**Who needs it and why**
- People in flats with hard floors and short rugs, who want daily sweeping and wiping without a premium price.
- The product: a round robot vacuum cleaner that also wipes with a cloth the user wets by hand.
- We build small household appliances on our own line, so modules that can be tested before final assembly help us.

**Volume and cost**
- 100,000 a year.
- Factory cost of 45 dollars or less, without dock and adapter.

**Size and mass**
- Rigid body within a 350 mm circle and 85 mm high, to pass under sofas.
- 2.2 kg or less, empty.

**Performance**
- Suction 1,800 Pa with the mouth closed.
- 1.5 h per charge at 14.4 V and 22 W average draw.
- Travels at 0.2 m/s or more; crosses strips and rug edges 5 mm high.
- Sweeps 35 mm beyond the rigid body, for corners.
- Holds 300 ml of dirt, up to 0.3 kg.
- Noise of 65 dB(A) or less.

**Safe behaviour**
- A touch of 10 N anywhere on the front half, at any height, is noticed.
- It stops at stairs, and when lifted.
- Any lid withstands a 10 N push at its edge when open.
- IEC 60335-1 and 60335-2-2.

**Must work with**
- Our dock: two sprung contacts 70 mm apart press up from below, each on a plate 15 x 18 mm. Dock and remote control signal by infrared; the robot must receive them from ahead and behind.
- Our adapter: 19 V, 0.6 A, plug 5.5 x 2.1 mm, pushed in and pulled out with up to 20 N.

**Daily use**
- Dirt is emptied without tools and without turning the robot over.
- Brushes, filter and cloth are changed by hand; the battery with a screwdriver.
- Indoors, with dust, hair and damp floors.

---

**What the brief asks of the machine**

With 0.3 kg of dirt a 1.9 kg robot weighs 2.2 x 9.81 = 21.6 N. The hard cases are a wheel climbing a 5 mm edge, a knock high on the nose, and a push on the open lid. Height and cost rule out most extras.

**1. Find the way by touch, not by laser**

A laser turret adds some 20 mm. On a 77 mm body that makes 97 mm, over the 85 allowed, and it is the dearest sensor. The robot uses its bumper, infrared sensors and wheel counts instead. It cleans less systematically.

**2. A plain suction mouth**

A roller picks up more from carpet, but needs a motor, a gearbox and about 40 mm of length. Only 6 mm is free between the suction hood and the battery pocket. The mouth is an 80 x 18 mm slot with a rubber scraper 0.8 mm above the floor. Deep carpet is the price.

**3. Battery ahead, bin in the middle, fan behind**

- Four 18650 cells as a 70 x 37 x 37 mm pack lie across the front. Side by side they would need at least 65 mm fore and aft; hood and caster leave 51, so the body would grow by at least 14 mm.
- The main board lies above the pack, and the deck's underside is at 68 mm.
- The bin lifts out from above, under a lid. A rear drawer would take the wall that the exhaust grille needs.
- Energy: 14.4 V x 2.6 Ah = 37.4 Wh, so 1.7 h at 22 W.

**4. Wheels that push down without lifting the body**

- Wheels are 65 mm across on a 216 mm track. Each gearbox is also the swing arm, 55 mm from pivot to axle. The motor lies on the pivot axis, so it hardly moves its leads.
- If the wheels carry everything, each bears 10.8 N. On a 5 mm edge the lever is √(32.5² - 27.5²) = 17.3 mm, so the torque is 0.19 N m.
- A 2 W motor at 4,600 rpm gives 4.2 mN m. Through 57:1, at an assumed 70%, that is 0.17 N m continuously, against about 0.08 for cruising. The edge is a short overload within the 0.25 N m peak. Speed is 80 rpm, or 0.27 m/s.
- At that peak the last gear mesh carries 0.25 / 0.0168 = 15 N, about 12 MPa at the tooth root. Acetal and nylon gears alternate.
- The wheel overhangs its inner bush by 9 mm: 10.8 x 9 = 97 N mm, or 8 MPa in the 5 mm steel axle.
- A soft spring pulls the arm's horn with 6 N, 29 mm above the pivot. That presses a raised wheel down with 3.1 N, falling to about 2 N at the end of its 21 mm drop, plus the module's own weight. At full drop a switch tells the controller to cut the motors.

**5. Getting over edges**

The 20 mm caster roller alone meets a 5 mm edge steeply. Two skids beside it, 4 mm above the floor, lift the nose by 1 mm first, which eases the roller's contact angle from 60 to 53 degrees. The mouth frame has a ramp at its front edge.

**6. Two brushes for the corners**

Each brush turns at 150 rpm through 40:1. Its motor's 1 W gives about 0.045 N m at 70%, against 0.02 needed and 0.04 at peak. The brush hub is soft TPU on a rigid nylon stem, which snaps into the gearbox and pulls out by hand.

**7. One bumper that slides and swings**

- It moves 3.5 mm back on two posts and swings about 1 degree. Two switches look 40 degrees to each side: a hit ahead closes both, a hit on a flank one.
- Two coil springs push back with 2.7 N together at full travel, which leaves most of the 10 N for switch levers and friction.
- Two ribs inside the nose, above the sensor window, stiffen it, so that a high knock moves the bumper instead of bending its edge.

**8. A tight air path that stays quiet**

- Air runs through mouth, hood, flap, bin, mesh, foam, pleated filter, duct, fan, exhaust foam and grille.
- The bin is a wedge: dropping it in presses it on both gaskets, without a latch.
- The bin's cover is a 2 mm plate, held only by hinge and catch, 133 mm apart. Its seal pushes up with 0.024 N per mm along the front and rear edges. A flat plate would bow 1.6 mm under that, against a squeeze of 0.6 mm. Two ribs 12 mm deep run from hinge to catch, and six low ones tie them to the rear edge above the filter. That leaves about 0.3 mm: half from the deep ribs, half from the low ones.
- A bought brushless blower, rated 1,800 Pa, sits between two foam rings. The lower one seals its inlet, and both keep its vibration from the shell.

**9. A lid that opens past upright**

Ten newtons at the edge, 277 mm from the hinge, make 2.8 N m. The tails of eight hinge ribs bear under the deck about 12 mm from the pins: 230 N in all, 29 N each, or some 20 MPa in a tail.

**10. The cloth carries only its own plate**

The mop plate floats on two pegs, 0.5 mm down and 2 mm up, so it takes no weight off the wheels.

**11. Leads that do no harm in the wrong socket**

- Main-board sockets of one series and pin count share one pin-out.
- Ribs with slots hold the leads beside the bin. Wheel leads have slack at the pivots.
- Only the key board's lead goes to the top shell. Its loop lets the shell be held 100 mm up while it is plugged in.

**Making it at 100,000 a year**

- Shells, housings and wheel cases: injection-moulded ABS. The chassis's tall posts are cored from below. A slide forms grille and rear window; another forms the bumper's window and ribs.
- Gears, brush gearboxes and caster: moulded acetal and nylon. The two wheel motors and two brush motors take the same pinion.
- Tyres and brush hubs: moulded over their cores.
- Windows and key: moulded polycarbonate. Springs: coiled stainless wire. Scraper: extruded rubber, cut to length. Boards: FR4, assembled and soldered.
- Axles and caster stem: cold-headed and knurled. Charging plates: stamped brass, nickel-plated.
- Foams, gaskets, felt, flap and cloth: die-cut, so they stay flat blanks.
- Bought: motors, blower, battery, filter, switches, jack, magnets, bushes, bristle tufts, hook tape, pins and screws.

**Order of assembly**

1. Build and test the wheel modules and brush gearboxes.
2. Fit charging plates, caster, cliff windows, power switch and mouth to the chassis.
3. Add brush gearboxes, cliff boards, wheel modules, their caps and springs.
4. Stack duct, foam ring, fan, second ring, clamp and rear board.
5. Add bumper, jack and boards; plug in the leads.
6. Plug in and screw on the top shell, with six screws from below.
7. Add bin, lid, trim rings, battery, door, brushes and mop.

For service, filter, brushes, cloth and caster roller come out by hand. Two screws free the battery door.

**Check against the brief**

- Size: met; 310 mm wide, 315 long with the bumper out, 77.2 high.
- Mass: met by estimate, 1.9 kg.
- Suction: not shown; the blower is rated at just 1,800 Pa, so any leak leaves less. Before release the loss must be measured and a stronger blower chosen to cover it.
- Run time: met with a new pack, 1.7 h.
- Speed: met, 0.27 m/s.
- 5 mm edges: wheel torque suffices for a moment; grip, the caster's climb, the low brush hubs and the cloth's front edge are to be tested.
- Corner reach: met, 43 mm beyond the bumper and its strip.
- Dirt: missed on paper, despite about 350 ml of room. Inside, 124 x 71 x 53 mm is 467 ml, less filter, guides, dish and the cover's ribs. The inlet starts 16 mm above the bin's floor, so how much fits before its flap is blocked is to be tested, as is carrying 0.3 kg. Lying level, 300 ml would be about 300 / 350 x 53 = 45 mm deep and bury the inlet, which ends at 32 mm. Before release the inlet must go higher and the bin must grow, at the cost of a larger body, still to be checked against 350 mm, 85 mm and 2.2 kg.
- Noise: to be tested.
- Touch: missed in two places. The bumper's lower edge is 24 mm above the floor, so a lower obstacle meets the chassis unnoticed. A graze on the top edge, 70 degrees or more from the nose, closes no switch. Elsewhere 4 to 6 N is an estimate, to be tested. Before release the bumper must reach down as far as 5 mm edges and the side brushes allow, with the chassis wall set back to clear its travel, and each flank needs a switch behind its top edge. Whether 10 N bends that edge far enough to close the switch is to be tested.
- Stairs and lifting: three cliff sensors and two wheel-drop switches; to be tested.
- Lids: not shown. The main lid's tails see 20 MPa of the 40 or so that ABS bears, but that leaves out their sharp inner corners and uneven sharing; the corners need a radius, and the sum must be redone. The bin cover, folded back, pries at its small hinges with 10 x 137 / 3.8 = 360 N, so their eyes must be worked out too. The deck and these hinges are then to be tested. About 5 N already tips a free-standing robot.
- Standards: to be tested. The pack has its own protection, and a 3 A fuse follows.
- Dock, remote and adapter: plates 15 x 18 mm on 70 mm centres and a 5.5 x 2.1 jack, met. Infrared receivers look ahead and behind; their range is to be tested. Two ribs back the jack plate against the 20 N push, and its flange bears on the wall when the plug is pulled; both are to be tested. The charger is set to take 0.55 A of the adapter's 0.6 A.
- Daily use: met; the bin lifts out from above, and only the battery needs a screwdriver.
- Dust, hair and damp floors: to be tested. Felt washers guard the brush gearboxes, but the power switch sits unsealed behind the left wheel; it must be shown to stay dry, or get a sealing boot.
- Cost: not costed; parts, moulding and assembly must be added up against the 45 dollars before release. No turret, no roller, brushed drive motors, a shared pinion and die-cut seals serve it.
- Known weak spot: even with its ribs, the bin cover's rear edge may give up half of its seal's squeeze. Whether it stays tight is to be tested.
- Not yet changed in the model: it still has the low inlet, the small bin, the high bumper edge, the chassis wall that must be set back, the sharp inner corners of the lid's tails and the blower rated at just 1,800 Pa, and it lacks the switches behind the flanks' top edges.

design.py (build123d, millimetres) builds the pieces and their assembly, and ends with product, the parts list, where each made piece names the folder of its shop programs. Its other words: bodies: what moves as one, the first standing still; joins: how the copies of a body hold; joints: a tree, each at 0 in the pose drawn; after: joints that move first; stops: copies that meet at the end of a range; couples: gears, screws, belts and cables; followers: pushed along until they touch; rolls: how it runs on the floor; springs: their two ends; cables: drawn only; order: each copy with the way it comes from, and how far; show: about six seconds of the product at work; along: threaded on before the wire is fixed; limbs: a latch, tab or flap that bends as part of its piece; yearly: how many are made in a year; spec: the ratings, loads, sizes and flows of such a product; drives: what moves each axis; tools: tool points with their payload. Part 1 of 4:

FILE: design.py
"""Robot vacuum cleaner. It drives toward +y; +x is its right side."""

import math

from build123d import *


SIDES = (1, -1)  # right, left
WALL, THIN, RIB = 2.2, 1.8, 1.4  # walls of shells, of small housings, and ribs
DRAFT, PLAY, LEAD, LAND = 0.6, 0.2, 0.3, 2.8  # mould draft in degrees, room between mouldings, lead-in chamfer, straight part of a seat
PILOT, CLEAR, BOSS = 2.3, 3.2, 6.6  # for 2.9 tapping screws
PILOT_S, CLEAR_S, BOSS_S = 1.7, 2.4, 4.8  # for 2.2 tapping screws
PIN, PIN_TIGHT, PIN_FREE, PINION_BORE = 2, 1.97, 2.2, 1.94  # ISO 2338 dowel pin, its press fit and its running fit; press fit on a motor shaft
PILOT_XS, BOSS_XS = 1.35, 4.2  # for 1.7 tapping screws
PCB, PCB_S = 1.6, 1.2
BARB, TAB = 0.65, 1.2  # snap tabs

# Body
BODY_R, SKIRT_Z, TOP_Z, LEAN = 155, 24, 76, 0.5  # the grey wall, and the radius that its draft takes off
SEAM_Y, RIM_ROUND = -1, 0.8  # where the rear wall ends; radius of its top edges
BELLY_Z, FLAT_R, TUB_R, TUB_Z, LIP_Z = 10, 139, 153.6, 23.8, 26.5
FLOOR_Z = BELLY_Z + WALL
ROOT_Z = BELLY_Z + WALL / 2  # ribs and bosses start inside the floor
DECK_R, DECK_Z, CEILING_Z = 152, 70, 68
FORE_R, FORE_Y = 150.2, 1.6  # the front half of deck and trim ring is narrower: the bumper swings into the gap
SHELL_POSTS = [(s * x, y) for s in SIDES for x, y in ((62, 128), (89, -20), (102, -88))]
SHELL_POST_D, SHELL_BORE_D, SHELL_POST_Z = 10.2, 6.4, 56
CORE_D = 3.2  # tall bosses are cored from below

# Grille, rear window and charging jack
GRILLE_Z, GRILLE_PITCH = 60.5, 4  # top row
GROOVE_ENDS = (39, 42.5, 46, 49.5, 49.5, 46, 42.5, 39)  # degrees from the rear, row by row
SLOT_ENDS = (27, 29.3, 31.6, 34, 34, 31.6, 29.3, 27)
GROOVE_W, GROOVE_FLOOR, GROOVE_DEPTH, SLOT_W = 3.1, 1.9, 0.9, 1.6
BRIDGE_X0, BRIDGE_X1, ISLAND_X, ISLAND_ROWS = 28.3, 31.8, 9.5, 3
EYE_W, EYE_H, EYE_R, EYE_Z = 14.5, 12, 1.8, 58.5
PANE_LAP, PANE_FLANGE = 2, 1.2
JACK_ANGLE, JACK_Z, JACK_W, JACK_TOP = 59, 35, 13, 42  # degrees from the rear
JACK_FLANGE_W, JACK_FLANGE_R, JACK_FLANGE_T, JACK_SEAT_R = 22, 151.7, 1.6, 152.9
JACK_THREAD, JACK_HEAD = 8, 10  # barrel socket 5.5 x 2.1, M8 x 1

# Lid, trim ring and key
LID_R, LID_Z, LID_UNDER, LID_CHAMFER = 142, 77, 74.8, 0.8
LID_RIB_R, LID_RIB_Z, LID_RIBS_Y, LID_RESTS = 128, 72.4, (45, -70), (0, 45, 135, 180, 225, 315)
HINGE_Y, HINGE_Z, HINGE_X, HINGE_R, HINGE_PIN_L, LID_SWING = 135, 72.2, 26, 2.2, 16, 95
KNUCKLES, KNUCKLE_W, KNUCKLE_PITCH, KNUCKLE_R, KNUCKLE_ENDS = 4, 1.6, 5, 10, (119, 112, 45, 45)  # ribs of each hinge, and the y where each runs out
TAIL_L, TAIL_Y, STOP_Y = 14.5, 144, 123.7  # their tails swing under the deck and bear on it behind their slots
LUG_W, LUG_Z, LUG_ENDS, DIP_X, DIP_Y = 2.8, 63.5, (116, 113, 80), 39, 136.6  # beams that carry the pins; the lid's front edge dips into a slot
MAGNET_D, MAGNET_H, MAGNET_GAP = 6, 2, 0.2
TRIM_R0, TRIM_R1, TRIM_Z0, TRIM_Z1, COVE_Z, TRIM_SEAM = 143, 151.9, 74.2, 73.8, 71.6, 1
TRIM_TABS, TRIM_TAB_W, CATCH_Z = (6, 46, 134, 174), 8, 60
SCOOP_W, SCOOP_H, SCOOP_L = 22, 1, 5  # finger scoop under the lid's rear edge
RELIEF_X, RELIEF_Y0, RELIEF_Y1 = 52, 140.4, 144
KEY_Y, KEY_R, BEZEL_R0, BEZEL_R1 = 99, 21.7, 22, 24
KEY_AXIS_Z, TRUNNION_D, KEY_ROCK, TACT_Y = 71.8, 3.4, 3.3, 12
TACT_W, TACT_BODY, TACT_H, TACT_TRAVEL = 6.2, 2.6, 5.2, 0.7  # tactile switch with a soft actuator
BEZEL_TABS, BEZEL_TAB_W, BEZEL_CATCH_Z = (25, 155, 205, 335), 5, 63  # its tabs end above the main board's parts
ROCKER_AT, ROCKER_Z, ROCKER_CUT, ROCKER_WELL = (-118, -59), 14, (13.6, 8.5), (18, 13)  # sunk in the underside

# Bumper
BUMP, BUMP_END = 3.5, 4  # travel straight back, and of one end when it swings
BUMPER_IN0, BUMPER_IN1 = 152.3, 152.8  # inner radius below and above
GUIDE_X, GUIDE_Y = 77, 122  # the bumper slides on two posts, and swings about the point between them
END_X, END_Y, END_PIN, END_LUG_Y, KEEPER_Y = 147.4, 14, 3.6, 30, 24  # each end floats round a pin, under a rib of the top shell
GUIDE_D, GUIDE_LUG_W = 5.6, 9.6
GUIDE_RIB, GUIDE_BRACE = 1.6, 8  # the posts are the bumper's end stop: their ribs, and how far one runs back
GUIDE_Z = SKIRT_Z + WALL + PLAY
SWING = BUMP_END / (GUIDE_X + END_X)  # radians, with the far slot on its stop
VISOR_W, VISOR_H, VISOR_Z = 92, 14, 51
BROW_ZS, BROW_T, BROW_ARC = (61.5, 66.5), 1.1, 54  # ribs inside the nose, over the window
BROW_R, BROW_Y = 148.5, TAIL_Y + 1  # their inner edge, which runs straight past the lid's tails
STRIP_Z, STRIP_H, STRIP_T, STRIP_ARC = 27, 6, 1.5, 140
RETURN_X, RETURN_Z, RETURN_Y0, RETURN_Y1 = 26, 30, 135, 152.5  # return springs
RETURN_D, RETURN_WIRE, RETURN_COILS, RETURN_FREE, TROUGH_Y = 6, 0.4, 8, 22.5, 146
BUMP_SWITCH_R, BUMP_SWITCH_ANGLE, BUMP_SWITCH_Z = 145.6, 40, 32  # each looks outward, so many degrees from the nose
SWITCH_L, SWITCH_H, SWITCH_T, SWITCH_FOOT, SWITCH_HOLES = 12.8, 6.5, 5.8, 1.5, 6.5  # 13 x 6 microswitch
LEVER_AT, LEVER_L, LEVER_LIFT, LEVER_SWING = (-5.4, 5.3), 10.8, 12.5, 13
LEVER_PRESSED = 5.5  # from the holes, at the stop: 0.5 past the lowest operating position
SWITCH_PINS = {"COM": -5.08, "NO": 0, "NC": 5.08}

# Gears: module, teeth of the pinion and of the wheel
WHEEL_STAGES = ((0.5, 12, 46), (0.6, 12, 51), (0.8, 12, 42))  # 57 : 1
BRUSH_STAGES = ((0.5, 12, 38), (0.5, 12, 38), (0.5, 12, 48))  # 40 : 1
GEAR_PIN_L, GEAR_PIN_W, BRUSH_PIN_Z, BRUSH_CLUSTER_L = 16, -2.1, 13.5, 6.9  # pins, and their ends in the wheel and brush gearboxes
PRESSURE, SHIFT, BACKLASH, PINION_L, GEAR_BORE = 20, 0.3, 0.1, 5, 2.15
MOTOR_D, MOTOR_BOSS, MOTOR_SCREWS, MOTOR_SHAFT = 24.4, 6, 17, 8  # face of 370 and 310 motors, two M2 holes
WHEEL_MOTOR_L, BRUSH_MOTOR_L, MOTOR_TAB_X, MOTOR_TAB_L = 30.8, 18.5, 8, 4

# Wheel modules; in the arm, u runs from the pivot to the axle and w outward
WHEEL_D, WHEEL_W, TRACK, RIM_D, TREAD, LUGS = 65, 16, 216, 57, 1.5, 24
PIVOT_Y, PIVOT_Z, ARM_X, DROP = 50, WHEEL_D / 2, 117.5, 22
GEAR_U = [sum(m * (a + b) / 2 for m, a, b in WHEEL_STAGES[:k]) for k in range(4)]
ARM = GEAR_U[-1]
CASE_R0, CASE_R1, CASE_WALL, CASE_W, COVER_SKIRT = 15, 20.6, 2, 12.5, 1.1
CASE_SCREWS = [(-11.6, 0), (43.3, 16.9), (43.3, -16.9)]
SLEEVE_D, SLEEVE_L, JOURNAL_D, JOURNAL_L, STUB_D, STUB_L = 29, 18.2, 28, 4.3, 8, 4.5
BUSH_D, BUSH_L, AXLE_D, AXLE_GEAR_D, AXLE_WHEEL_D, HUB_W = 9, 5, 4.97, 5.4, 4.5, -4.6  # sintered bush 5 x 9 x 5
HORN_W, HORN_T, HORN_EYE, HORN_TIP, FINGER_R, FINGER_D, FINGER_L = 9, 3.5, 29, 3.5, 25, 3.5, 7
WELL_X0, WELL_X1, WELL_Y0, WELL_Y1, WELL_WALL = 97.8, 137.8, -39.4, 33, 1.9
NOSE_X0, NOSE_X1, NOSE_Y = 113.4, 133.9, 47  # the arm drops through this part of the well
CRADLE_X0, CRADLE_X1, CRADLE_T = 95, 132.25, 4
CAP_Z, CAP_POSTS = 51.5, [(94, 31), (98, 69.5), (137.8, 40.2), (118, -43)]
CAP_OUTLINE = [(89, 26), (96.2, 22), (96.2, -41), (110, -41), (113, -47.5), (123, -47.5), (126, -41), (139.3, -41), (139.3, 28), (142.5, 36), (142.5, 45), (137, 58), (102, 74.5), (93, 74.5), (89, 60)]
ARCH_X, ARCH_GAP, ARCH_T = 117.3, 1.3, 1.6  # the cap's arch over the tyre
DROP_SWITCH_X = 108
SPRING_POST, SPRING_POST_Z, FLANGE_D = (139, -43.5), 64.2, 8
# The spring pulls with 6 N, of which 1.8 N is initial tension. With its own weight a wheel then presses down with 3.6 N, half of its load,
# so the arm stays on its stop up to 0.2 N m, where the tyre slips.
PULL_D, PULL_WIRE, PULL_COILS = 7.5, 0.8, 75
PULL_FREE = round((PULL_COILS + 1) * PULL_WIRE, 1)  # of the close-wound coils, without the loops
ENCODER_R, ENCODER_TAB, ENCODER_GAP, DISC_D, DISC_T, DISC_GAP = 11, 18, 1.5, 10, 3, 4.6

# Side brushes
BRUSH_X, BRUSH_Y, BRUSH_R = 90, 88, 76
HUB_R, HUB_Z0, HUB_Z1, HUB_Z2, ROOT_R, ROOT_W, ROOT_H = 13.5, 2.3, 7.2, 9.4, 22, 5.4, 4.2
TUFT_R0, TUFT_COLLAR, TUFT_DIP, TUFT_BEND, TUFT_FAN, STRAND_D, STRAND_PITCH = 14, 1.5, 9, 8.4, 2, 0.8, 0.88
STEM, STEM_LEDGE, STEM_TOP, STEM_SLIT, STEM_BARB = 4.6, 19, 22, 1.6, 0.5
STEM_DISC_R, STEM_DISC_Z0, STEM_DISC_Z1, STEM_BOSS_R = 8, 4.9, 6.3, 4.2  # the stem's foot inside the hub
BRUSH_TURNS = (130, 175, 270)  # from the output gear to the motor, gear by gear
BRUSH_CASE_R, BRUSH_EARS = (14.8, 12.3, 12.3, 13), [(-18, -18), (12.2, 14.5), (-33.6, 24.1)]
BRUSH_CASE_Z, BRUSH_LID_Z, BRUSH_LID_T, BRUSH_PLANES, BRUSH_FACE = 13.1, 28.8, 2, (16.2, 20, 23.5), 3
SPINDLE_D, FELT_D, FELT_T, EAR_D = 9, 17, 1, 8

# Caster, battery and charging plates
CASTER_Y, TRAIL, ROLLER_D, ROLLER_W, FORK_R, FORK_Z = 115, 5, 20, 12, 16.5, 21
SOCKET_R, SOCKET_Z, STEM_D, STEM_BOSS_Z, CLIP_GROOVE, CLIP_W = 18.3, 28.5, 4, 40, 3.2, 0.65  # DIN 6799 3.2
SKID_X, SKID_Z, SKID_FLAT, SKID_RAMP = 21, 4, 5, 16  # skids lift the nose until the roller can climb a sill
PACK_L, PACK_W, PACK_Y, PACK_Z, PACK_PLAY = 70, 37, 71, 13.6, 1  # four 18650 cells
PACK_TOP, PACK_LEAD_Y, PACK_LEAD_Z = PACK_Z + PACK_W, 60.5, 22
PLUG_L, PLUG_W, PLUG_H = 6, 10, 6  # the pack's 3-pole socket, 2.5 pitch
DOOR_SCREW_X, DOOR_EAR_W, DOOR_EAR_X, PAD = 44.5, 12, 50, (60, 30, 2)
PLATE_X, PLATE_Y, PLATE_W, PLATE_L, PLATE_T, PLATE_Z = 35, 111, 15, 18, 0.5, 9.5
PLATE_TOE, PLATE_BOSS_Y, PLATE_BOSS_Z, PLATE_EAR_W, PLATE_EAR_L = 4, 126, 20, 8, 5
PLATE_LIP_W, PLATE_TUCK = 10, 1.2  # the toe tucks under a lip

# Air way
MOUTH_W, MOUTH_Y0, MOUTH_Y1, HOOD_Z, FRONT_SLOPE, BACK_SLOPE = 80, 23, 41, 52, 10, 5
INLET, OUTLET = (36, 30, 46), (42, 21, 55)  # half width, sill and lintel of the bin's windows
GASKET_T, GASKET_GAP, GASKET_W = 3, 2.1, 4.5  # closed-cell foam, squeezed by 30%
SEAL_T, SEAL_GAP, SEAL_W = 2, 1.4, 3  # round the bin: very soft polyurethane foam, 8 kPa at that squeeze, with a slippery skin
FRAME_X, FRAME_Y0, FRAME_Y1, FRAME_T, MOUTH_SCREW_X = 55, 12, 51, 3.2, 49
RAMP_L, RAMP_LAND = 8, 1  # the frame's front edge rides up on sills
SCRAPER_T, SCRAPER_FOOT, SCRAPER_REACH, SCRAPER_Z, BEAD_W, BEAD_H = 1.2, 8, 4.5, 0.8, 2, 0.8
BIN_X, BIN_BACK_Y, BIN_SIDE_SLOPE, BIN_R, BIN_PLAY, BAY_X = 63, -48, 1.5, 5, 0.6, 70.6
BIN_TOP, COVER_X = CEILING_Z - SEAL_GAP, BAY_X - 0.4
COVER_HINGES_Y, COVER_HINGE_R, COVER_LUG_W, COVER_KNUCKLE_W, COVER_SWING = (10, -34), 2.4, 5.7, 3, 180
COVER_RIBS_Y, COVER_RIB_L, COVER_RIB_H, COVER_RIB_W = (-21, 21.5), 118, 12, 1.3  # deep ribs from hinge to catch, before the filter and clear of the dish
COVER_TIES_X, COVER_TIE_H = (19, 38, 57), 3.8  # low ribs that pass over the filter, between its guides and beside them
CLASP_Y, CLASP_W, CLASP_Z, CLASP_PAD, CLASP_BARB, CLASP_TAB_Z, CLASP_FLARE, CLASP_OPEN = -4, 16, 56, 1.6, 0.8, 45.5, 2.3, 6
HANDLE_Y, HANDLE_Z, HANDLE_R0, HANDLE_R1, HANDLE_T = -24, 72.3, 31, 38, 4.2
DISH_Y, DISH_D, DISH_DEPTH = 3, 28, 7  # a fingertip gets under the handle
FILTER, FOAM_T, MESH_T, PLEATS = (95, 45, 12), 4, 0.5, 16
RAIL_X, RAIL_L, RAIL_NOSE = 47.9, 44, 0.3  # the filter frame's rails, and the catch over each
FLAP_T, FLAP_LAP, FLAP_HEM = 0.1, 2.5, 7
DUCT_X, DUCT_Y, DUCT_TOP, TUNNEL_R, TUNNEL_Z = 50, -66, 60, 32, 24
FAN_Y, FAN_R0, FAN_R1, FAN_H, FAN_EYE, FAN_MOTOR_H, NOZZLE, IMPELLER_R = -106, 29, 38, 19, 34, 16, (12, 34), 26
RING_D, CLAMP_RIB_H = 46, 4
DUCT_Z, FAN_Z = FLOOR_Z + GASKET_GAP, TUNNEL_Z + GASKET_GAP
CLAMP_Z = FAN_Z + FAN_H + GASKET_GAP
DUCT_POSTS, CLAMP_POSTS = [(s * 58, -61) for s in SIDES], [(s * 46, FAN_Y) for s in SIDES]
BAFFLE = ((81.5, -36), (121, -93.5))  # walls of the exhaust chamber
LANES, COMB_Y, COMB_Z, LANE_Z = (75.4, 78.4, 84.6), 19, 66.5, 62  # slotted ribs hold the leads on edge beside the bin's bay
FENCE_Y, CROSSINGS = 33.5, (35.5, 38, 40.5)  # a fence on the hood keeps them from under the bay's wall
MUFFLER_T, MUFFLER_ARC, MUFFLER_Z0, MUFFLER_Z1 = 5, 70, 29, 63

# Mop
MOP_W, MOP_L, MOP_Y, MOP_R = 170, 110, -53, 8
CLOTH_T, CLOTH_GAP, MOP_CATCH_Z = 3.5, 3, 18
MOP_DROP, MOP_RISE = 0.5, 2  # the plate floats, so that it takes no weight off the wheels
TAPE, TAPE_Y, MOP_HOOK_X, MOP_HOOK_W, MOP_PEG = (156, 20, 1), 38, 78, 10, (78, -90)

# Boards
MAIN_W, MAIN_L, MAIN_Y, MAIN_Z = 110, 76, 84, 55
MAIN_POSTS = [(s * x, y) for s in SIDES for x, y in ((50, 50.5), (47, 117))]
CLIFF_R, CLIFF_ANGLES, CLIFF_Z, CLIFF_W, CLIFF_L, CLIFF_EYES = 143, (-55.5, 0, 55.5), 32, 24, 15, 13
PRISM_Z, PRISM_FLANGE, PRISM_W, PRISM_TEETH, PRISM_ANGLE = 12, 7.4, 5.6, 3, 40  # each window turns its beam by 25 degrees: the two cross at the floor
FRONT_W, FRONT_L, FRONT_Y, FRONT_Z, FRONT_POST_Y = 66, 19, 136, 46, 131
REAR_W, REAR_L, REAR_Y, REAR_Z, REAR_POST_X = 28, 16, -138, 54.5, 10.5
KEYS_W, KEYS_L, KEYS_Z, KEYS_POST_X = 26, 44, 66, 9


def tan(degrees):
    return math.tan(math.radians(degrees))


def polar(r, degrees):
    return r * math.cos(math.radians(degrees)), r * math.sin(math.radians(degrees))


def skin(z, inset=0):
    """Radius of the grey wall at height z."""
    return BODY_R - inset - LEAN * (z - SKIRT_Z) / (TOP_Z - SKIRT_Z)


def hood_back(z):
    return MOUTH_Y0 - 2 + (z - FLOOR_Z) * tan(FRONT_SLOPE)


def bin_front(z):
    return hood_back(z) - SEAL_GAP


def bin_back(z):
    return BIN_BACK_Y - (z - FLOOR_Z) * tan(BACK_SLOPE)


def bin_side(z):
    return BIN_X + (z - FLOOR_Z) * tan(BIN_SIDE_SLOPE)


def duct_front(z):
    return bin_back(z) - SEAL_GAP


def both(places):
    return [(s * x, y) for s in SIDES for x, y in places]


def disc(d, x=0, y=0):
    with BuildSketch() as outline:
        with Locations((x, y)):
            Circle(d / 2)
    return outline.sketch


def oblong(x0, x1, y0, y1, r=0):
    with BuildSketch() as outline:
        with Locations(((x0 + x1) / 2, (y0 + y1) / 2)):
            RectangleRounded(abs(x1 - x0), abs(y1 - y0), r) if r else Rectangle(abs(x1 - x0), abs(y1 - y0))
    return outline.sketch


def pad(w, h, x=0, y=0, r=0):
    return oblong(x - w / 2, x + w / 2, y - h / 2, y + h / 2, r)


def figure(points, r=0):
    area = sum(a[0] * b[1] - a[1] * b[0] for a, b in zip(points, points[1:] + points[:1]))
    with BuildSketch() as outline:
        Polygon(*(points if area > 0 else points[::-1]), align=None)
        if r:
            fillet(outline.vertices(), r)
    return outline.sketch


def belt(circles):
    """The outline of a belt round circles (x, y, r), given anticlockwise."""
    pairs = list(zip(circles, circles[1:] + circles[:1]))
    ways = [math.degrees(math.atan2(b[1] - a[1], b[0] - a[0]) - math.acos((a[2] - b[2]) / math.dist(a[:2], b[:2]))) for a, b in pairs]
    on = lambda c, way: Vector(c[:2]) + Vector(polar(c[2], way))
    with BuildSketch() as outline:
        with BuildLine():
            for k, (a, b) in enumerate(pairs):
                ThreePointArc(on(a, ways[k - 1]), on(a, ways[k - 1] + (ways[k] - ways[k - 1]) % 360 / 2), on(a, ways[k]))
                Line(on(a, ways[k]), on(b, ways[k]))
        make_face()
    return outline.sketch


def put(solid, places=((0, 0),), mode=Mode.ADD):
    """Adds or cuts a feature at each place."""
    if mode != Mode.PRIVATE:
        with Locations(*places):
            add(solid, mode=mode)
    return solid


def rise(outline, z0, z1, draft=DRAFT, places=((0, 0),), mode=Mode.ADD):
    """Extrudes an outline from z0 to z1; the draft narrows it on the way."""
    solid = extrude(outline, abs(z1 - z0), taper=draft, mode=Mode.PRIVATE)
    return put(Pos(0, 0, z0) * (solid if z1 > z0 else solid.mirror(Plane.XY)), places, mode)


def along_x(outline, x0, x1, places=((0, 0),), mode=Mode.ADD):
    return put(extrude(Plane.YZ.offset(x0) * outline, x1 - x0, dir=(1, 0, 0), mode=Mode.PRIVATE), places, mode)


def along_y(outline, y0, y1, places=((0, 0),), mode=Mode.ADD):
    return put(extrude(Plane.XZ.offset(-y0) * outline, y1 - y0, dir=(0, 1, 0), mode=Mode.PRIVATE), places, mode)


def turned(points, places=((0, 0),), start=0, arc=360, mode=Mode.ADD):
    """Revolves a profile of points (r, z), or a sketch, about z."""
    profile = figure(points) if isinstance(points, list) else points
    return put(Rot(0, 0, start) * revolve(Plane.XZ * profile, Axis.Z, arc, mode=Mode.PRIVATE), places, mode)


def post(places, z0, z1, d, draft=DRAFT, lead=0, mode=Mode.ADD):
    """A drafted post or cored hole from its root at z0 to its tip, d across, at z1."""
    tip = [(d / 2, z1 - math.copysign(lead, z1 - z0)), (d / 2 - lead, z1)] if lead else [(d / 2, z1)]
    return turned([(0, z0), (d / 2 + abs(z1 - z0) * tan(draft), z0), *tip, (0, z1)], places, mode=mode)


def bore(places, z0, z1, d, lead=LEAD, land=None):
    """A hole with a lead-in at its mouth, z0. Given a land, it is straight only so far from its end, and drafted from there to the mouth."""
    way = math.copysign(1, z1 - z0)
    r = d / 2 + (0 if land is None else (abs(z1 - z0) - lead - land) * tan(DRAFT))
    step = [(d / 2, z1 - way * land)] if land else []
    turned([(0, z0), (r + lead, z0), (r, z0 + way * lead), *step, (d / 2, z1), (0, z1)], places, mode=Mode.SUBTRACT)


def pilot(places, z0, z1, d=PILOT):
    """A drafted hole for a tapping screw, d across at its mouth."""
    bore(places, z0, z1, d - 2 * (abs(z1 - z0) - LEAD) * tan(DRAFT), land=0)


def tub(bottom, top, r, mode=Mode.ADD):
    """A tapered box between two levels (half width, y0, y1, z), with round corners."""
    with BuildPart() as box:
        loft([Pos(0, 0, z) * oblong(-x, x, y0, y1) for x, y0, y1, z in (bottom, top)], ruled=True)
        fillet([e for e in box.edges() if abs(e.tangent_at(0).Z) > 0.5], r)
    return put(box.part, mode=mode)


def window(opening, face, depth):
    """Cuts an air window through a sloping wall whose face lies at y = face(z)."""
    x, z0, z1 = opening
    ys = face(z0) - depth / 4, face(z1) - depth / 4, face(z0) + depth, face(z1) + depth
    along_y(oblong(-x, x, z0, z1), min(ys), max(ys), mode=Mode.SUBTRACT)


def on_slope(face, z, degrees):
    """A place on a sloping face: x across, y up the slope, z toward the rear."""
    return Pos(0, face(z), z) * Rot(90 - degrees, 0, 0)


def round_z(angles, y=0):
    return [Pos(0, y) * Rot(0, 0, a) for a in angles]


def finger(profile, width, places, draft=1):
    """A snap finger or rib of a profile (x, z) that starts at its root; its sides are drafted."""
    root = profile[0][1]
    tip = max((z for _, z in profile), key=lambda z: abs(z - root))
    put(along_y(figure(profile), -width, width, mode=Mode.PRIVATE) & rise(pad(2 * BODY_R, width), root, tip, draft, mode=Mode.PRIVATE), places)


def twin_ribs(profile, x):
    """Two ribs of a profile (y, z), x to each side."""
    finger(profile, THIN, [Pos(s * x, 0) * Rot(0, 0, 90) for s in SIDES])


def snap_tabs(places, r, way, width, catch_z=CATCH_Z):
    """Tabs that hang through the deck, their barbs at radius r pointing out (1) or in (-1)."""
    z = catch_z - 0.1
    profile = [(0, DECK_Z + 0.5), (0.1, z), (0.2 + BARB, z), (0.2 + BARB, z - 0.5), (-0.2, z - 2.4), (0.15 - TAB, z - 2.4), (-TAB, DECK_Z + 0.5)]
    finger([(r + way * x, y) for x, y in profile], width, places)


def snap_catches(places, r, way, width, catch_z=CATCH_Z):
    """The deck's slots and catch lips for such tabs."""
    rise(oblong(r + way * PLAY, r + way * (PLAY + THIN), -width / 2, width / 2), CEILING_Z, catch_z, places=places)
    rise(oblong(r + way * PLAY, r - way * (TAB + 1), -width / 2 - LEAD, width / 2 + LEAD), CEILING_Z, DECK_Z, 0, places, Mode.SUBTRACT)


def teeth(module, count):
    """Involute spur teeth, one on +x. Pinions are shifted out and wheels in."""
    shift, angle = (SHIFT if count < 17 else -SHIFT), math.radians(PRESSURE)
    pitch = module * count / 2
    base, root, tip = pitch * math.cos(angle), pitch - module * (1.25 - shift), pitch + module * min(1 + shift, 1.2)
    involute = lambda a: math.tan(a) - a
    half = lambda r: math.degrees((math.pi / 2 + 2 * shift * math.tan(angle) - BACKLASH) / count + involute(angle) - involute(math.acos(min(base / r, 1))))
    low, step = max(base, root), 360 / count
    at = lambda r, way: polar(r, way * half(r))
    with BuildLine() as tooth:
        for way in SIDES:
            ThreePointArc(at(low, way), at((low + tip) / 2, way), at(tip, way))
            if low > root:
                Line(at(root, way), at(low, way))
        Line(at(tip, -1), at(tip, 1))
        Line(at(root, 1), polar(root, step - half(root)))
    with BuildSketch() as outline:
        make_face([edge.rotate(Axis.Z, k * step) for k in range(count) for edge in tooth.edges()])
    return outline.sketch


def phases(stages, ways):
    """How each gear of a train is turned so that its teeth mesh; ways: the direction from each gear to the next."""
    turns = [ways[0]]
    for (_, pinion, wheel), way in zip(stages, ways):
        turns.append(way + 180 - (180 - (way - turns[-1]) * pinion) / wheel)
    return turns


def brush_axes(side):
    """Axes of a brush gearbox about its output: output gear, second gear, first gear, motor."""
    axes = [(0, 0)]
    for (module, pinion, wheel), way in zip(BRUSH_STAGES[::-1], BRUSH_TURNS):
        dx, dy = polar(module * (pinion + wheel) / 2, way)
        axes.append((axes[-1][0] + side * dx, axes[-1][1] + dy))
    return axes


def switch_holes(seat, side):
    """The first takes a peg, the second a screw."""
    return [seat * Pos(-s * side * SWITCH_HOLES / 2, 0) for s in SIDES]


def drop_seat(side):
    return Pos(side * DROP_SWITCH_X, PIVOT_Y - polar(FINGER_R, DROP)[1] - FINGER_D / 2 - LEVER_PRESSED)


def bump_seat(side):
    return Rot(0, 0, -side * BUMP_SWITCH_ANGLE) * Pos(0, BUMP_SWITCH_R)


def hinge_row(count):
    """The x of so many knuckles or lugs of the lid's right hinge."""
    return [HINGE_X + (k - (count - 1) / 2) * KNUCKLE_PITCH for k in range(count)]


CLIFFS = [Rot(0, 0, a) * Pos(0, CLIFF_R) for a in CLIFF_ANGLES]
EYES = [place * Pos(s * CLIFF_EYES / 2, 0) * Rot(0, 0, 90 + 90 * s) for place in CLIFFS for s in SIDES]  # x points to the twin
GUIDES = both([(GUIDE_X, GUIDE_Y)])
BRUSHES = both([(BRUSH_X, BRUSH_Y)])
BRUSH_POSTS = both([(BRUSH_X + x, BRUSH_Y + y) for x, y in BRUSH_EARS])
FRONT_POSTS = both([(RETURN_X, FRONT_POST_Y)])
REAR_POSTS = both([(REAR_POST_X, REAR_Y)])
KEYS_POSTS = both([(KEYS_POST_X, KEY_Y)])
DOOR_SCREWS = both([(DOOR_SCREW_X, PACK_Y)])
MOUTH_SCREWS = both([(MOUTH_SCREW_X, (MOUTH_Y0 + MOUTH_Y1) / 2)])
PLATE_POSTS = both([(PLATE_X, PLATE_BOSS_Y)])
MAGNET_AT = [(0, -LID_RIB_R)]
JACK_PLACE = Rot(0, 0, JACK_ANGLE - 90)
POCKET_X, POCKET_Y = PACK_L / 2 + PACK_PLAY, PACK_W / 2 + PACK_PLAY


# ---------------------------------------------------------------- body


def bowl(inset, top):
    """Profile of all that lies inside the tub's outer face, less inset, up to the height top."""
    with BuildSketch() as profile:
        with BuildLine():
            TangentArc((FLAT_R, BELLY_Z + inset), (TUB_R - inset, TUB_Z), tangent=(1, 0))
            Polyline((TUB_R - inset, TUB_Z), (TUB_R - inset, top), (0, top), (0, BELLY_Z + inset), (FLAT_R, BELLY_Z + inset))
        make_face()
    return profile.sketch


def hood(inset, z0, z1, mode):
    front = lambda z: MOUTH_Y1 + WALL - inset - (z - FLOOR_Z) * tan(3)
    side = lambda z: MOUTH_W / 2 + WALL - inset - (z - FLOOR_Z) * tan(1)
    return tub(*[(side(z), hood_back(z) + inset, front(z), z) for z in (z0, z1)], 3.2 - inset, mode)


def plug_bay(inset):
    return oblong(POCKET_X - 4, DOOR_EAR_X - inset, PACK_LEAD_Y - PLUG_W / 2 - 0.5 + inset, PACK_LEAD_Y + PLUG_W / 2 + 0.5 - inset)


def bay(grow, z0, z1, mode):
    """The room of the bin under the deck."""
    return tub(*[(BAY_X + grow - (DECK_Z - z) * tan(1), bin_back(z) - BIN_PLAY - grow, bin_front(z) + BIN_PLAY + grow, z) for z in (z0, z1)], 3 + grow, mode)


def baffle(side):
    """A wall of the exhaust chamber, from the bin's bay to the rear wall."""
    a, b = (Vector(side * x, y) for x, y in BAFFLE)
    place = Pos(a) * Rot(0, 0, math.degrees(math.atan2(b.Y - a.Y, b.X - a.X)))
    wall = place * rise(oblong(0, (b - a).length + 2, -1.2, 1.2), ROOT_Z, COMB_Z, mode=Mode.PRIVATE)
    add(wall & post([(0, 0)], BELLY_Z, CEILING_Z, 2 * (skin(CEILING_Z, WALL) - 0.8), mode=Mode.PRIVATE))


def make_chassis():
    """The black tub that carries every module."""
    brush_top, duct_top = BRUSH_LID_Z - BRUSH_LID_T, TUNNEL_Z - THIN
    toe, toe_top = PLATE_Y - PLATE_L / 2, PLATE_Z + PLATE_TOE + 0.1
    towers = ((both(CAP_POSTS), CAP_Z), (MAIN_POSTS, MAIN_Z), (FRONT_POSTS, FRONT_Z))
    mid_wall = lambda offset: math.sqrt((TUB_R - WALL / 2) ** 2 - offset**2)
    with BuildPart() as chassis:
        turned(bowl(0, CEILING_Z) & oblong(0, BODY_R, 0, TUB_Z) - bowl(WALL, DECK_Z))
        for start, end in ((183, 270 + JACK_ANGLE - 5.5), (270 + JACK_ANGLE + 5.5, 357)):  # lip inside the rear wall
            turned([(TUB_R - WALL, TUB_Z), (BODY_R - WALL - PLAY, TUB_Z), (BODY_R - WALL - PLAY - LEAD, LIP_Z), (TUB_R - WALL, LIP_Z)], start=start, arc=end - start)

        # Posts and bosses
        post(SHELL_POSTS, ROOT_Z, SHELL_POST_Z + 1, SHELL_POST_D)
        for places, top in towers:
            post(places, ROOT_Z, top, BOSS)
        post(both([SPRING_POST]), ROOT_Z, SPRING_POST_Z - 3, BOSS)
        post(both([SPRING_POST]), SPRING_POST_Z - 3, SPRING_POST_Z, GUIDE_D, 0)
        post(GUIDES, ROOT_Z, GUIDE_Z, GUIDE_D, lead=LEAD)
        post(both([(END_X, END_Y)]), ROOT_Z, GUIDE_Z + 1, END_PIN, lead=0.6)
        post(BRUSH_POSTS, ROOT_Z, brush_top, BOSS)
        post(DUCT_POSTS + CLAMP_POSTS, ROOT_Z, duct_top, BOSS, lead=LEAD)
        post(PLATE_POSTS + MOUTH_SCREWS + DOOR_SCREWS, ROOT_Z, PLATE_BOSS_Z, BOSS)

        # Suction hood, battery pocket, caster socket and cliff baffles
        hood(0, ROOT_Z, HOOD_Z, Mode.ADD)
        rise(pad(2 * (POCKET_X + WALL), 2 * (POCKET_Y + WALL), 0, PACK_Y, 3), ROOT_Z, PACK_TOP + 2)
        rise(pad(2 * (DOOR_EAR_X + WALL), DOOR_EAR_W + 2 * WALL, 0, PACK_Y, 4), ROOT_Z, FLOOR_Z + WALL)
        post([(0, CASTER_Y)], ROOT_Z, SOCKET_Z + 2, 2 * (SOCKET_R + 2))
        post([(0, CASTER_Y)], SOCKET_Z + 2, STEM_BOSS_Z, STEM_D + 2 * WALL)
        rise(pad(10.6, 10.4, r=1.5), ROOT_Z, CLIFF_Z, places=EYES)
        post(CLIFFS, ROOT_Z, CLIFF_Z, BOSS_S + 0.6)
        rise(pad(ROCKER_WELL[0] + 4, ROCKER_WELL[1] + 4, *ROCKER_AT, 3), ROOT_Z, ROCKER_Z + 2)
        rise(pad(MOUTH_W - 6, RIB, 0, FENCE_Y), HOOD_Z, COMB_Z)

        for s in SIDES:
            # Walls of the exhaust chamber, and the combs for the leads
            baffle(s)
            for y, end in ((COMB_Y, LANES[2]), (BAFFLE[0][1], LANES[1])):
                rise(oblong(s * (BAY_X + 2.2), s * (end + 4), y - 1.2, y + 1.2), ROOT_Z, COMB_Z)
            rise(oblong(s * LANES[2], s * (WELL_X0 - 1), COMB_Y - 1, COMB_Y + 1), ROOT_Z, CAP_Z)
            # Wheel well and the two cradles of the arm
            rise(oblong(s * (WELL_X0 - WELL_WALL), s * (WELL_X1 + WELL_WALL), WELL_Y0 - WELL_WALL, WELL_Y1 + WELL_WALL, 2), ROOT_Z, CAP_Z)
            for x, d in ((CRADLE_X0, JOURNAL_D), (CRADLE_X1, STUB_D)):
                rise(pad(CRADLE_T, d + 7, s * (x + CRADLE_T / 2), PIVOT_Y), ROOT_Z, PIVOT_Z)
                along_x(disc(d + LEAD, PIVOT_Y, PIVOT_Z), s * x, s * (x + CRADLE_T), mode=Mode.SUBTRACT)
            # Trough of the bumper spring, stand of the bumper switch, rib beside the bin
            rise(pad(RETURN_D + 4.2, TROUGH_Y - RETURN_Y0 + 2, s * RETURN_X, (TROUGH_Y + RETURN_Y0) / 2 - 1), ROOT_Z, RETURN_Z + RETURN_D / 2)
            peg, hole = switch_holes(bump_seat(s), s)
            post([peg, hole], ROOT_Z, BUMP_SWITCH_Z, BOSS_XS)
            rise(pad(SWITCH_HOLES, RIB + 0.3), ROOT_Z, BUMP_SWITCH_Z, places=[bump_seat(s)])
            post([peg], BUMP_SWITCH_Z, BUMP_SWITCH_Z + LAND, PIN - 0.1, 0, LEAD)
            pilot([hole], BUMP_SWITCH_Z, BUMP_SWITCH_Z - 5, PILOT_XS)
            rise(oblong(s * END_X, s * (TUB_R - 1.5), END_Y - 1, END_Y + 1), ROOT_Z, TUB_Z)  # ties the bumper's end pin to the wall
            rise(pad(RIB, 40, s * (BIN_X + 1.2), CLASP_Y - 10), ROOT_Z, FLOOR_Z + 2.8)
            # Ribs that brace the bumper's post against wall and floor
            rise(oblong(s * (GUIDE_X - GUIDE_RIB / 2), s * (GUIDE_X + GUIDE_RIB / 2), GUIDE_Y - GUIDE_BRACE, mid_wall(GUIDE_X)), ROOT_Z, TUB_Z)
            rise(oblong(s * GUIDE_X, s * mid_wall(GUIDE_Y), GUIDE_Y - GUIDE_RIB / 2, GUIDE_Y + GUIDE_RIB / 2), ROOT_Z, TUB_Z)
            # Lip over the charging plate's toe, and catch of the mop plate
            rise(oblong(s * (PLATE_X - PLATE_LIP_W / 2), s * (PLATE_X + PLATE_LIP_W / 2), toe - LEAD - THIN, toe + PLATE_TUCK - LEAD), ROOT_Z, toe_top + THIN)
            rise(pad(THIN, MOP_HOOK_W, s * (MOP_HOOK_X + 0.15 + THIN / 2), MOP_Y), ROOT_Z, MOP_CATCH_Z)
            # Ribs behind the jack plate
            rise(pad(6, RIB + 0.4, JACK_FLANGE_R - JACK_FLANGE_T - 3, s * (JACK_FLANGE_W / 2 - 1)), ROOT_Z, JACK_Z + 3, places=[JACK_PLACE])
        turned(oblong(FLAT_R, BODY_R + 2, 0, TUB_Z) - bowl(0, DECK_Z), mode=Mode.SUBTRACT)
        skid = (SKID_FLAT + SKID_RAMP, BELLY_Z), (SKID_FLAT, SKID_Z)
        twin_ribs([(CASTER_Y + s * y, z) for s in SIDES for y, z in skid[::s]], SKID_X)

        # Openings
        hood(WALL, BELLY_Z, HOOD_Z - 2, Mode.SUBTRACT)
        window(INLET, hood_back, WALL + 1)
        rise(pad(2 * POCKET_X, 2 * POCKET_Y, 0, PACK_Y, 1), BELLY_Z, PACK_TOP, mode=Mode.SUBTRACT)
        rise(pad(2 * DOOR_EAR_X, DOOR_EAR_W, 0, PACK_Y, 2), BELLY_Z, FLOOR_Z, 0, mode=Mode.SUBTRACT)
        rise(pad(6, PLUG_W + 1.8, POCKET_X + 1.5, PACK_LEAD_Y), PACK_TOP + 2, FLOOR_Z, mode=Mode.SUBTRACT)  # the plug comes out with the pack
        rise(plug_bay(0), BELLY_Z, FLOOR_Z + WALL, 0, mode=Mode.SUBTRACT)
        post([(0, CASTER_Y)], BELLY_Z, SOCKET_Z, 2 * SOCKET_R, mode=Mode.SUBTRACT)
        bore([(0, CASTER_Y)], SOCKET_Z, STEM_BOSS_Z, STEM_D + 0.12, land=LAND)
        rise(pad(PRISM_W + 0.8, PRISM_W + 0.8), CLIFF_Z, PRISM_Z, places=EYES, mode=Mode.SUBTRACT)
        rise(pad(PRISM_FLANGE + PLAY, PRISM_FLANGE + PLAY), BELLY_Z, PRISM_Z + PANE_FLANGE, places=EYES, mode=Mode.SUBTRACT)
        post(CLIFFS, BELLY_Z, CLIFF_Z - 10.5, CLEAR_S, mode=Mode.SUBTRACT)
        rise(pad(*ROCKER_WELL, *ROCKER_AT, 1), BELLY_Z, ROCKER_Z, mode=Mode.SUBTRACT)
        rise(pad(*ROCKER_CUT, *ROCKER_AT), ROCKER_Z, ROCKER_Z + 2, 0, mode=Mode.SUBTRACT)
        slots = [*[(-x, COMB_Y) for x in LANES], (LANES[2], COMB_Y), *[(-x, BAFFLE[0][1]) for x in LANES[:2]]]
        rise(pad(1.7, 4), COMB_Z, LANE_Z - 3.2, places=slots, mode=Mode.SUBTRACT)
        bore(BRUSHES, FLOOR_Z, BELLY_Z, SPINDLE_D + 0.6)
        rise(pad(PLATE_W + 2 * LEAD, PLATE_L + 2 * LEAD + PLATE_TUCK), BELLY_Z, toe_top, 0, both([(PLATE_X, PLATE_Y + PLATE_TUCK / 2)]), Mode.SUBTRACT)
        rise(pad(TAB + 1.2, MOP_HOOK_W + 0.6), BELLY_Z, FLOOR_Z, 0, both([(MOP_HOOK_X - TAB / 2 - 0.45, MOP_Y)]), Mode.SUBTRACT)
        bore(both([MOP_PEG]), BELLY_Z, FLOOR_Z, 4 + PLAY)
        for s in SIDES:
            opening = [(WELL_X0, WELL_Y0), (WELL_X1, WELL_Y0), (WELL_X1, WELL_Y1), (NOSE_X1, WELL_Y1), (NOSE_X1, NOSE_Y), (NOSE_X0, NOSE_Y), (NOSE_X0, WELL_Y1), (WELL_X0, WELL_Y1)]
            rise(figure([(s * x, y) for x, y in opening]), CAP_Z, BELLY_Z, mode=Mode.SUBTRACT)
            rise(oblong(s * (DROP_SWITCH_X + 0.7), s * ARM_X, WELL_Y1 - 1, WELL_Y1 + 3), CAP_Z, CAP_Z - 4.3, mode=Mode.SUBTRACT)  # for the boss of the wheel-drop switch
            trough = s * RETURN_X, (RETURN_Y0 + BODY_R) / 2
            rise(pad(RETURN_D + 0.6, BODY_R - RETURN_Y0, *trough), RETURN_Z + RETURN_D / 2, RETURN_Z - RETURN_D / 2 - 0.1, 0, mode=Mode.SUBTRACT)
            rise(pad(RETURN_D + 0.2, TROUGH_Y - RETURN_Y0 - 2, s * RETURN_X, (TROUGH_Y + RETURN_Y0) / 2 - 0.8), RETURN_Z, FLOOR_Z + 1, mode=Mode.SUBTRACT)

        # Screw holes
        post(SHELL_POSTS, BELLY_Z, SHELL_POST_Z - WALL, SHELL_BORE_D, mode=Mode.SUBTRACT)
        bore(SHELL_POSTS, SHELL_POST_Z + 1, SHELL_POST_Z, BOSS + PLAY)
        bore(SHELL_POSTS, SHELL_POST_Z - WALL, SHELL_POST_Z, CLEAR)
        for places, top in (*towers, (both([SPRING_POST]), SPRING_POST_Z)):
            pilot(places, top, top - 10)
            post(places, BELLY_Z, top - 11.5, CORE_D, mode=Mode.SUBTRACT)
        pilot(GUIDES, GUIDE_Z, GUIDE_Z - 11)
        pilot(BRUSH_POSTS, brush_top, FLOOR_Z)
        pilot(DUCT_POSTS + CLAMP_POSTS, duct_top, FLOOR_Z - 0.5)
        pilot(PLATE_POSTS, PLATE_BOSS_Z, FLOOR_Z)
        pilot(MOUTH_SCREWS, BELLY_Z, PLATE_BOSS_Z - 1.5)
        pilot(DOOR_SCREWS, FLOOR_Z, PLATE_BOSS_Z)
        pilot(CLIFFS, CLIFF_Z, CLIFF_Z - 9, PILOT_S)
    return chassis.part

def grille():
    """The cutters of the rear grille: blind grooves with round ends, and the open slots in them."""
    grooves, slots, private = [], [], dict(mode=Mode.PRIVATE)
    for row, (groove_end, slot_end) in enumerate(zip(GROOVE_ENDS, SLOT_ENDS)):
        z = GRILLE_Z - row * GRILLE_PITCH
        r, flare = skin(z), (GROOVE_W - GROOVE_FLOOR) / GROOVE_DEPTH / 2
        flanks = [(r + 0.3, GROOVE_W / 2 + 0.3 * flare), (r - GROOVE_DEPTH, GROOVE_FLOOR / 2)]
        groove = turned([(x, z + h) for x, h in flanks] + [(x, z - h) for x, h in flanks[::-1]], start=210, arc=120, **private)
        slot = turned([(r, z + SLOT_W / 2), (r - 3, z + SLOT_W / 2 - 0.1), (r - 3, z - SLOT_W / 2 + 0.1), (r, z - SLOT_W / 2)], start=210, arc=120, **private)
        x0, x1 = polar(BODY_R, groove_end)[1], polar(BODY_R, slot_end)[1]
        spans = lambda a, b: [(a, b), (-b, -a)]
        beside = row < ISLAND_ROWS
        for a, b in spans(ISLAND_X, x0) if beside else [(-x0, x0)]:
            grooves.append(groove & along_y(oblong(a, b, z - 1.9, z + 1.9, 1.8), -BODY_R - 1, 0, **private))
        for a, b in spans(BRIDGE_X1, x1) + (spans(ISLAND_X + 1.5, BRIDGE_X0) if beside else [(-BRIDGE_X0, BRIDGE_X0)]):
            slots.append(slot & along_y(oblong(a, b, z - 1, z + 1), -BODY_R - 1, 0, **private))
    return grooves, slots


def hinge_beam(end):
    """Profile of a lug round the hinge pin, and of the beam that it runs back into the deck with."""
    front = HINGE_Y + HINGE_R
    return disc(2 * HINGE_R, HINGE_Y, HINGE_Z) + figure([(front, HINGE_Z), (front, CEILING_Z + 1), (HINGE_Y, LUG_Z), (end + 6, LUG_Z), (end, CEILING_Z), (end, DECK_Z), (end + 4, LID_RIB_Z),
                                                         (HINGE_Y - 6, LID_RIB_Z), (HINGE_Y - 0.8, HINGE_Z + HINGE_R - PLAY)])


def knuckle(end):
    """Profile of a rib of the lid's hinge. With the lid open, its tail lies flat against the deck's underside."""
    cos, sin = polar(1, LID_SWING)
    tail = [(HINGE_Y + (HINGE_Z - CEILING_Z - depth * cos) / sin, HINGE_Z - depth) for depth in (KNUCKLE_R, TAIL_L)]
    return [(end, LID_UNDER), (end + (HINGE_Y - KNUCKLE_R - end) * 0.3, DECK_Z + LEAD), (HINGE_Y - KNUCKLE_R - 0.5, DECK_Z + LEAD), (HINGE_Y - 4, HINGE_Z - KNUCKLE_R), *tail,
            (TAIL_Y - 0.4, HINGE_Z - TAIL_L), (TAIL_Y, DECK_Z - PLAY), (TAIL_Y, LID_UNDER)]


def make_top_shell():
    """Rear wall with the grille, and the deck with the bin's bay."""
    hem = FLOOR_Z + 0.4
    with BuildPart() as shell:
        with BuildSketch() as wall:
            Polygon((skin(SKIRT_Z, WALL), SKIRT_Z), (BODY_R, SKIRT_Z), (skin(TOP_Z), TOP_Z), (skin(TOP_Z, 2), TOP_Z), (TRIM_R1 + 2 * PLAY, DECK_Z),
                    (DECK_R - 1, DECK_Z), (DECK_R - 1, CEILING_Z), (skin(CEILING_Z, WALL), CEILING_Z), align=None)
            fillet(wall.vertices().group_by(Axis.Y)[-1], RIM_ROUND)
        turned(wall.sketch, start=180, arc=180)
        along_x(figure([(SEAM_Y + 0.3, SKIRT_Z), (SEAM_Y - 0.3, TOP_Z), (1, TOP_Z), (1, SKIRT_Z)]), -BODY_R - 1, BODY_R + 1, mode=Mode.SUBTRACT)
        for cutters in grille():
            add(cutters, mode=Mode.SUBTRACT)
        along_y(pad(EYE_W + PLAY, EYE_H + PLAY, 0, EYE_Z, EYE_R), -BODY_R - 1, 5 - BODY_R, mode=Mode.SUBTRACT)
        rise(pad(8, JACK_W + 0.6, BODY_R), SKIRT_Z, JACK_TOP + 0.1, places=[JACK_PLACE], mode=Mode.SUBTRACT)
        rise((disc(2 * DECK_R) & oblong(-BODY_R, BODY_R, -BODY_R, SEAM_Y - 0.3)) + disc(2 * FORE_R, 0, FORE_Y), CEILING_Z, DECK_Z, 0)

        # Bay of the bin, and the ribs that keep the bumper's ends down
        bay(2, hem, CEILING_Z + 1, Mode.ADD)
        rise(pad(7, WALL), CEILING_Z, GUIDE_Z + 0.1, places=both([(END_X - 3, KEEPER_Y)]))
        bay(0, hem - 1, DECK_Z + 1, Mode.SUBTRACT)
        rise(oblong(-MOUTH_W / 2 - 3.2, MOUTH_W / 2 + 3.2, 0, MOUTH_Y1), hem, HOOD_Z + 0.6, mode=Mode.SUBTRACT)
        rise(oblong(-DUCT_X - 1, DUCT_X + 1, DUCT_Y, 0), hem, DUCT_TOP + 0.6, mode=Mode.SUBTRACT)

        # Bosses
        post(SHELL_POSTS, CEILING_Z, SHELL_POST_Z, BOSS, lead=LEAD)
        pilot(SHELL_POSTS, SHELL_POST_Z, CEILING_Z)
        post(KEYS_POSTS, KEYS_Z, DECK_Z + 3, BOSS_S, 0)
        pilot(KEYS_POSTS, KEYS_Z, DECK_Z + 2, PILOT_S)
        post(MAGNET_AT, DECK_Z, LID_RIB_Z, MAGNET_D + 2 * RIB)
        bore(MAGNET_AT, LID_RIB_Z, LID_RIB_Z - MAGNET_GAP / 2 - MAGNET_H, MAGNET_D + 0.1)
        rise(pad(10, RIB, LID_RIB_R), DECK_Z, LID_RIB_Z + PLAY, places=round_z(LID_RESTS))  # the shut lid's ring rib bears on these

        # Slots for the lid's edge and knuckles, and the hinge beams between them
        dip = [(DIP_X, DIP_Y), (DIP_X, TAIL_Y - 2), (DIP_X - 4, TAIL_Y + 0.4)]
        rise(figure(dip + [(-x, y) for x, y in dip[::-1]]), CEILING_Z, DECK_Z, 0, mode=Mode.SUBTRACT)
        rise(pad(KNUCKLE_PITCH - LUG_W, TAIL_Y - STOP_Y), CEILING_Z, DECK_Z, 0, both([(x, (STOP_Y + TAIL_Y) / 2) for x in hinge_row(KNUCKLES)]), Mode.SUBTRACT)
        blank = [rise(pad(LUG_W, 2 * BODY_R), z0, z1, draft, mode=Mode.PRIVATE) for z0, z1, draft in ((CEILING_Z, LUG_Z, DRAFT), (CEILING_Z, DECK_Z, 0), (DECK_Z, LID_UNDER, DRAFT))]
        for x, end in zip(hinge_row(KNUCKLES - 1), LUG_ENDS):
            put(along_x(hinge_beam(end) - disc(PIN_FREE, HINGE_Y, HINGE_Z), -LUG_W, LUG_W, mode=Mode.PRIVATE) & (blank[0] + blank[1:]), both([(x, 0)]))

        # Openings for the switches, the lamp and the snap tabs
        rise(pad(10, 7.4, r=1), CEILING_Z, DECK_Z, 0, [(0, KEY_Y + s * TACT_Y) for s in SIDES], Mode.SUBTRACT)
        rise(disc(6, 0, KEY_Y), CEILING_Z, DECK_Z, 0, mode=Mode.SUBTRACT)
        snap_catches(round_z([half + a for half in (0, 180) for a in TRIM_TABS]), TRIM_R0 + 0.05, -1, TRIM_TAB_W)
        snap_catches(round_z(BEZEL_TABS, KEY_Y), BEZEL_R1, 1, BEZEL_TAB_W, BEZEL_CATCH_Z)
    return shell.part


def make_lid():
    with BuildPart() as lid:
        rise(disc(2 * LID_R), LID_UNDER, LID_Z, 0)
        chamfer(lid.edges().group_by(Axis.Z)[-1], LID_CHAMFER)
        bore([(0, KEY_Y)], LID_Z, LID_UNDER, 2 * (BEZEL_R1 + LEAD))
        r, slope = SCOOP_W**2 / 8 / SCOOP_H, math.degrees(math.atan2(SCOOP_H, SCOOP_L))
        along_y(disc(2 * r, 0, -r), -SCOOP_L, SCOOP_L + 1, [Pos(0, -LID_R, LID_UNDER + SCOOP_H) * Rot(-slope, 0, 0)], Mode.SUBTRACT)
        # Ribs, magnet boss and knuckles
        turned([(LID_RIB_R - 0.65, LID_UNDER), (LID_RIB_R + 0.65, LID_UNDER), (LID_RIB_R + 0.55, LID_RIB_Z + LEAD), (LID_RIB_R - 0.55, LID_RIB_Z + LEAD)])
        for y in LID_RIBS_Y:
            rise(pad(2 * math.sqrt(LID_RIB_R**2 - y**2), 1.2, 0, y), LID_UNDER, LID_RIB_Z + LEAD)
        post(MAGNET_AT, LID_UNDER, LID_RIB_Z, MAGNET_D + 2 * RIB)
        bore(MAGNET_AT, LID_RIB_Z, LID_RIB_Z + MAGNET_GAP / 2 + MAGNET_H, MAGNET_D + 0.1)
        within = turned([(0, 0), (BODY_R, 0), (BODY_R, DECK_Z - PLAY), (LID_R + LEAD, DECK_Z - PLAY), (LID_R, LID_UNDER), (0, LID_UNDER)], mode=Mode.PRIVATE)
        blank = rise(pad(KNUCKLE_W, 2 * BODY_R), LID_UNDER, HINGE_Z - TAIL_L, 0.55, mode=Mode.PRIVATE)
        for x, end in zip(hinge_row(KNUCKLES), KNUCKLE_ENDS):
            rib = along_x(figure(knuckle(end)) - disc(PIN_TIGHT, HINGE_Y, HINGE_Z), -KNUCKLE_W, KNUCKLE_W, mode=Mode.PRIVATE) & blank
            add([(Pos(s * x, 0) * rib) & within for s in SIDES])
    return lid.part


def trim_half(front):
    """Half of the copper ring: a cove between two lips."""
    with BuildPart() as trim:
        with BuildSketch() as cove:
            with BuildLine():
                lips = (TRIM_R0 + 1, TRIM_Z0), (TRIM_R1 - 0.9, TRIM_Z1)
                ThreePointArc(lips[0], ((TRIM_R0 + TRIM_R1) / 2, COVE_Z), lips[1])
                Polyline(lips[1], (TRIM_R1 - 0.05, TRIM_Z1), (TRIM_R1, DECK_Z), (TRIM_R0, DECK_Z), (TRIM_R0 + 0.05, TRIM_Z0), lips[0])
            make_face()
        turned(cove.sketch, arc=180)
        rise(oblong(-BODY_R, BODY_R, -1, TRIM_SEAM / 2), TOP_Z, DECK_Z, 1, mode=Mode.SUBTRACT)
        if front:
            post([(0, FORE_Y)], DECK_Z, TOP_Z, 2 * (FORE_R - 0.1), mode=Mode.INTERSECT)
            # Relief for the swing of the lid
            with BuildSketch() as relief:
                with BuildLine():
                    ThreePointArc((RELIEF_X, RELIEF_Y0), (0, RELIEF_Y1), (-RELIEF_X, RELIEF_Y0))
                    Polyline((-RELIEF_X, RELIEF_Y0), (-RELIEF_X - 8, LID_RIB_R), (RELIEF_X + 8, LID_RIB_R), (RELIEF_X, RELIEF_Y0))
                make_face()
            rise(relief.sketch, TOP_Z, DECK_Z, 1, mode=Mode.SUBTRACT)
        snap_tabs(round_z(TRIM_TABS), TRIM_R0 + 0.05, -1, TRIM_TAB_W)
    return trim.part


def make_front_trim():
    return trim_half(True)


def make_rear_trim():
    return trim_half(False)


def make_bezel():
    with BuildPart() as bezel:
        with BuildSketch() as profile:
            Polygon((BEZEL_R0 - 0.1, DECK_Z), (BEZEL_R1, DECK_Z), (BEZEL_R1 - 0.1, LID_Z + PLAY), (BEZEL_R0, LID_Z + PLAY), align=None)
            fillet(profile.vertices().group_by(Axis.Y)[-1], 0.6)
        turned(profile.sketch)
        along_x(pad(TRUNNION_D + PLAY, 2 * (TRUNNION_D + PLAY), 0, DECK_Z, 1), -BEZEL_R1 - 1, BEZEL_R1 + 1, mode=Mode.SUBTRACT)
        snap_tabs(round_z(BEZEL_TABS), BEZEL_R1, 1, BEZEL_TAB_W, BEZEL_CATCH_Z)
    return bezel.part


def make_key():
    """Start and home key in one: it rocks on two trunnions, and a pip at each end presses a switch."""
    with BuildPart() as key:
        post([(0, 0)], KEY_AXIS_Z, LID_Z, 2 * (KEY_R - 0.15), lead=LEAD)
        post([(0, 0)], KEY_AXIS_Z, LID_Z - THIN, 2 * (KEY_R - 1.7), mode=Mode.SUBTRACT)
        for s in SIDES:
            along_x(disc(TRUNNION_D, 0, KEY_AXIS_Z), s * (KEY_R - 1.5), s * BEZEL_R1)
            post([(0, s * TACT_Y)], LID_Z - THIN, KEYS_Z + TACT_H, 2)
    return key.part


def pane(w, h, z, inner, way):
    """A dark window that fills its hole in the wall, with a flange behind."""
    reach = way * (BODY_R - 20), way * (BODY_R + 1)
    layer = lambda r0, r1: turned([(r0(z - h), z - h), (r0(z + h), z + h), (r1(z + h), z + h), (r1(z - h), z - h)], start=way * 90 - 30, arc=60, mode=Mode.PRIVATE)
    with BuildPart() as glass:
        add(layer(skin, inner) & along_y(pad(w, h, 0, z, EYE_R), *reach, mode=Mode.PRIVATE))
        add(layer(inner, lambda at: inner(at) - PANE_FLANGE) & along_y(pad(w + 2 * PANE_LAP, h + 2 * PANE_LAP, 0, z, EYE_R), *reach, mode=Mode.PRIVATE))
    return glass.part


def make_rear_window():
    return pane(EYE_W, EYE_H, EYE_Z, lambda z: skin(z, WALL), -1)


def bumper_inner(z):
    return BUMPER_IN0 + (BUMPER_IN1 - BUMPER_IN0) * (z - SKIRT_Z) / (TOP_Z - SKIRT_Z)


def make_front_window():
    return pane(VISOR_W, VISOR_H, VISOR_Z, bumper_inner, 1)
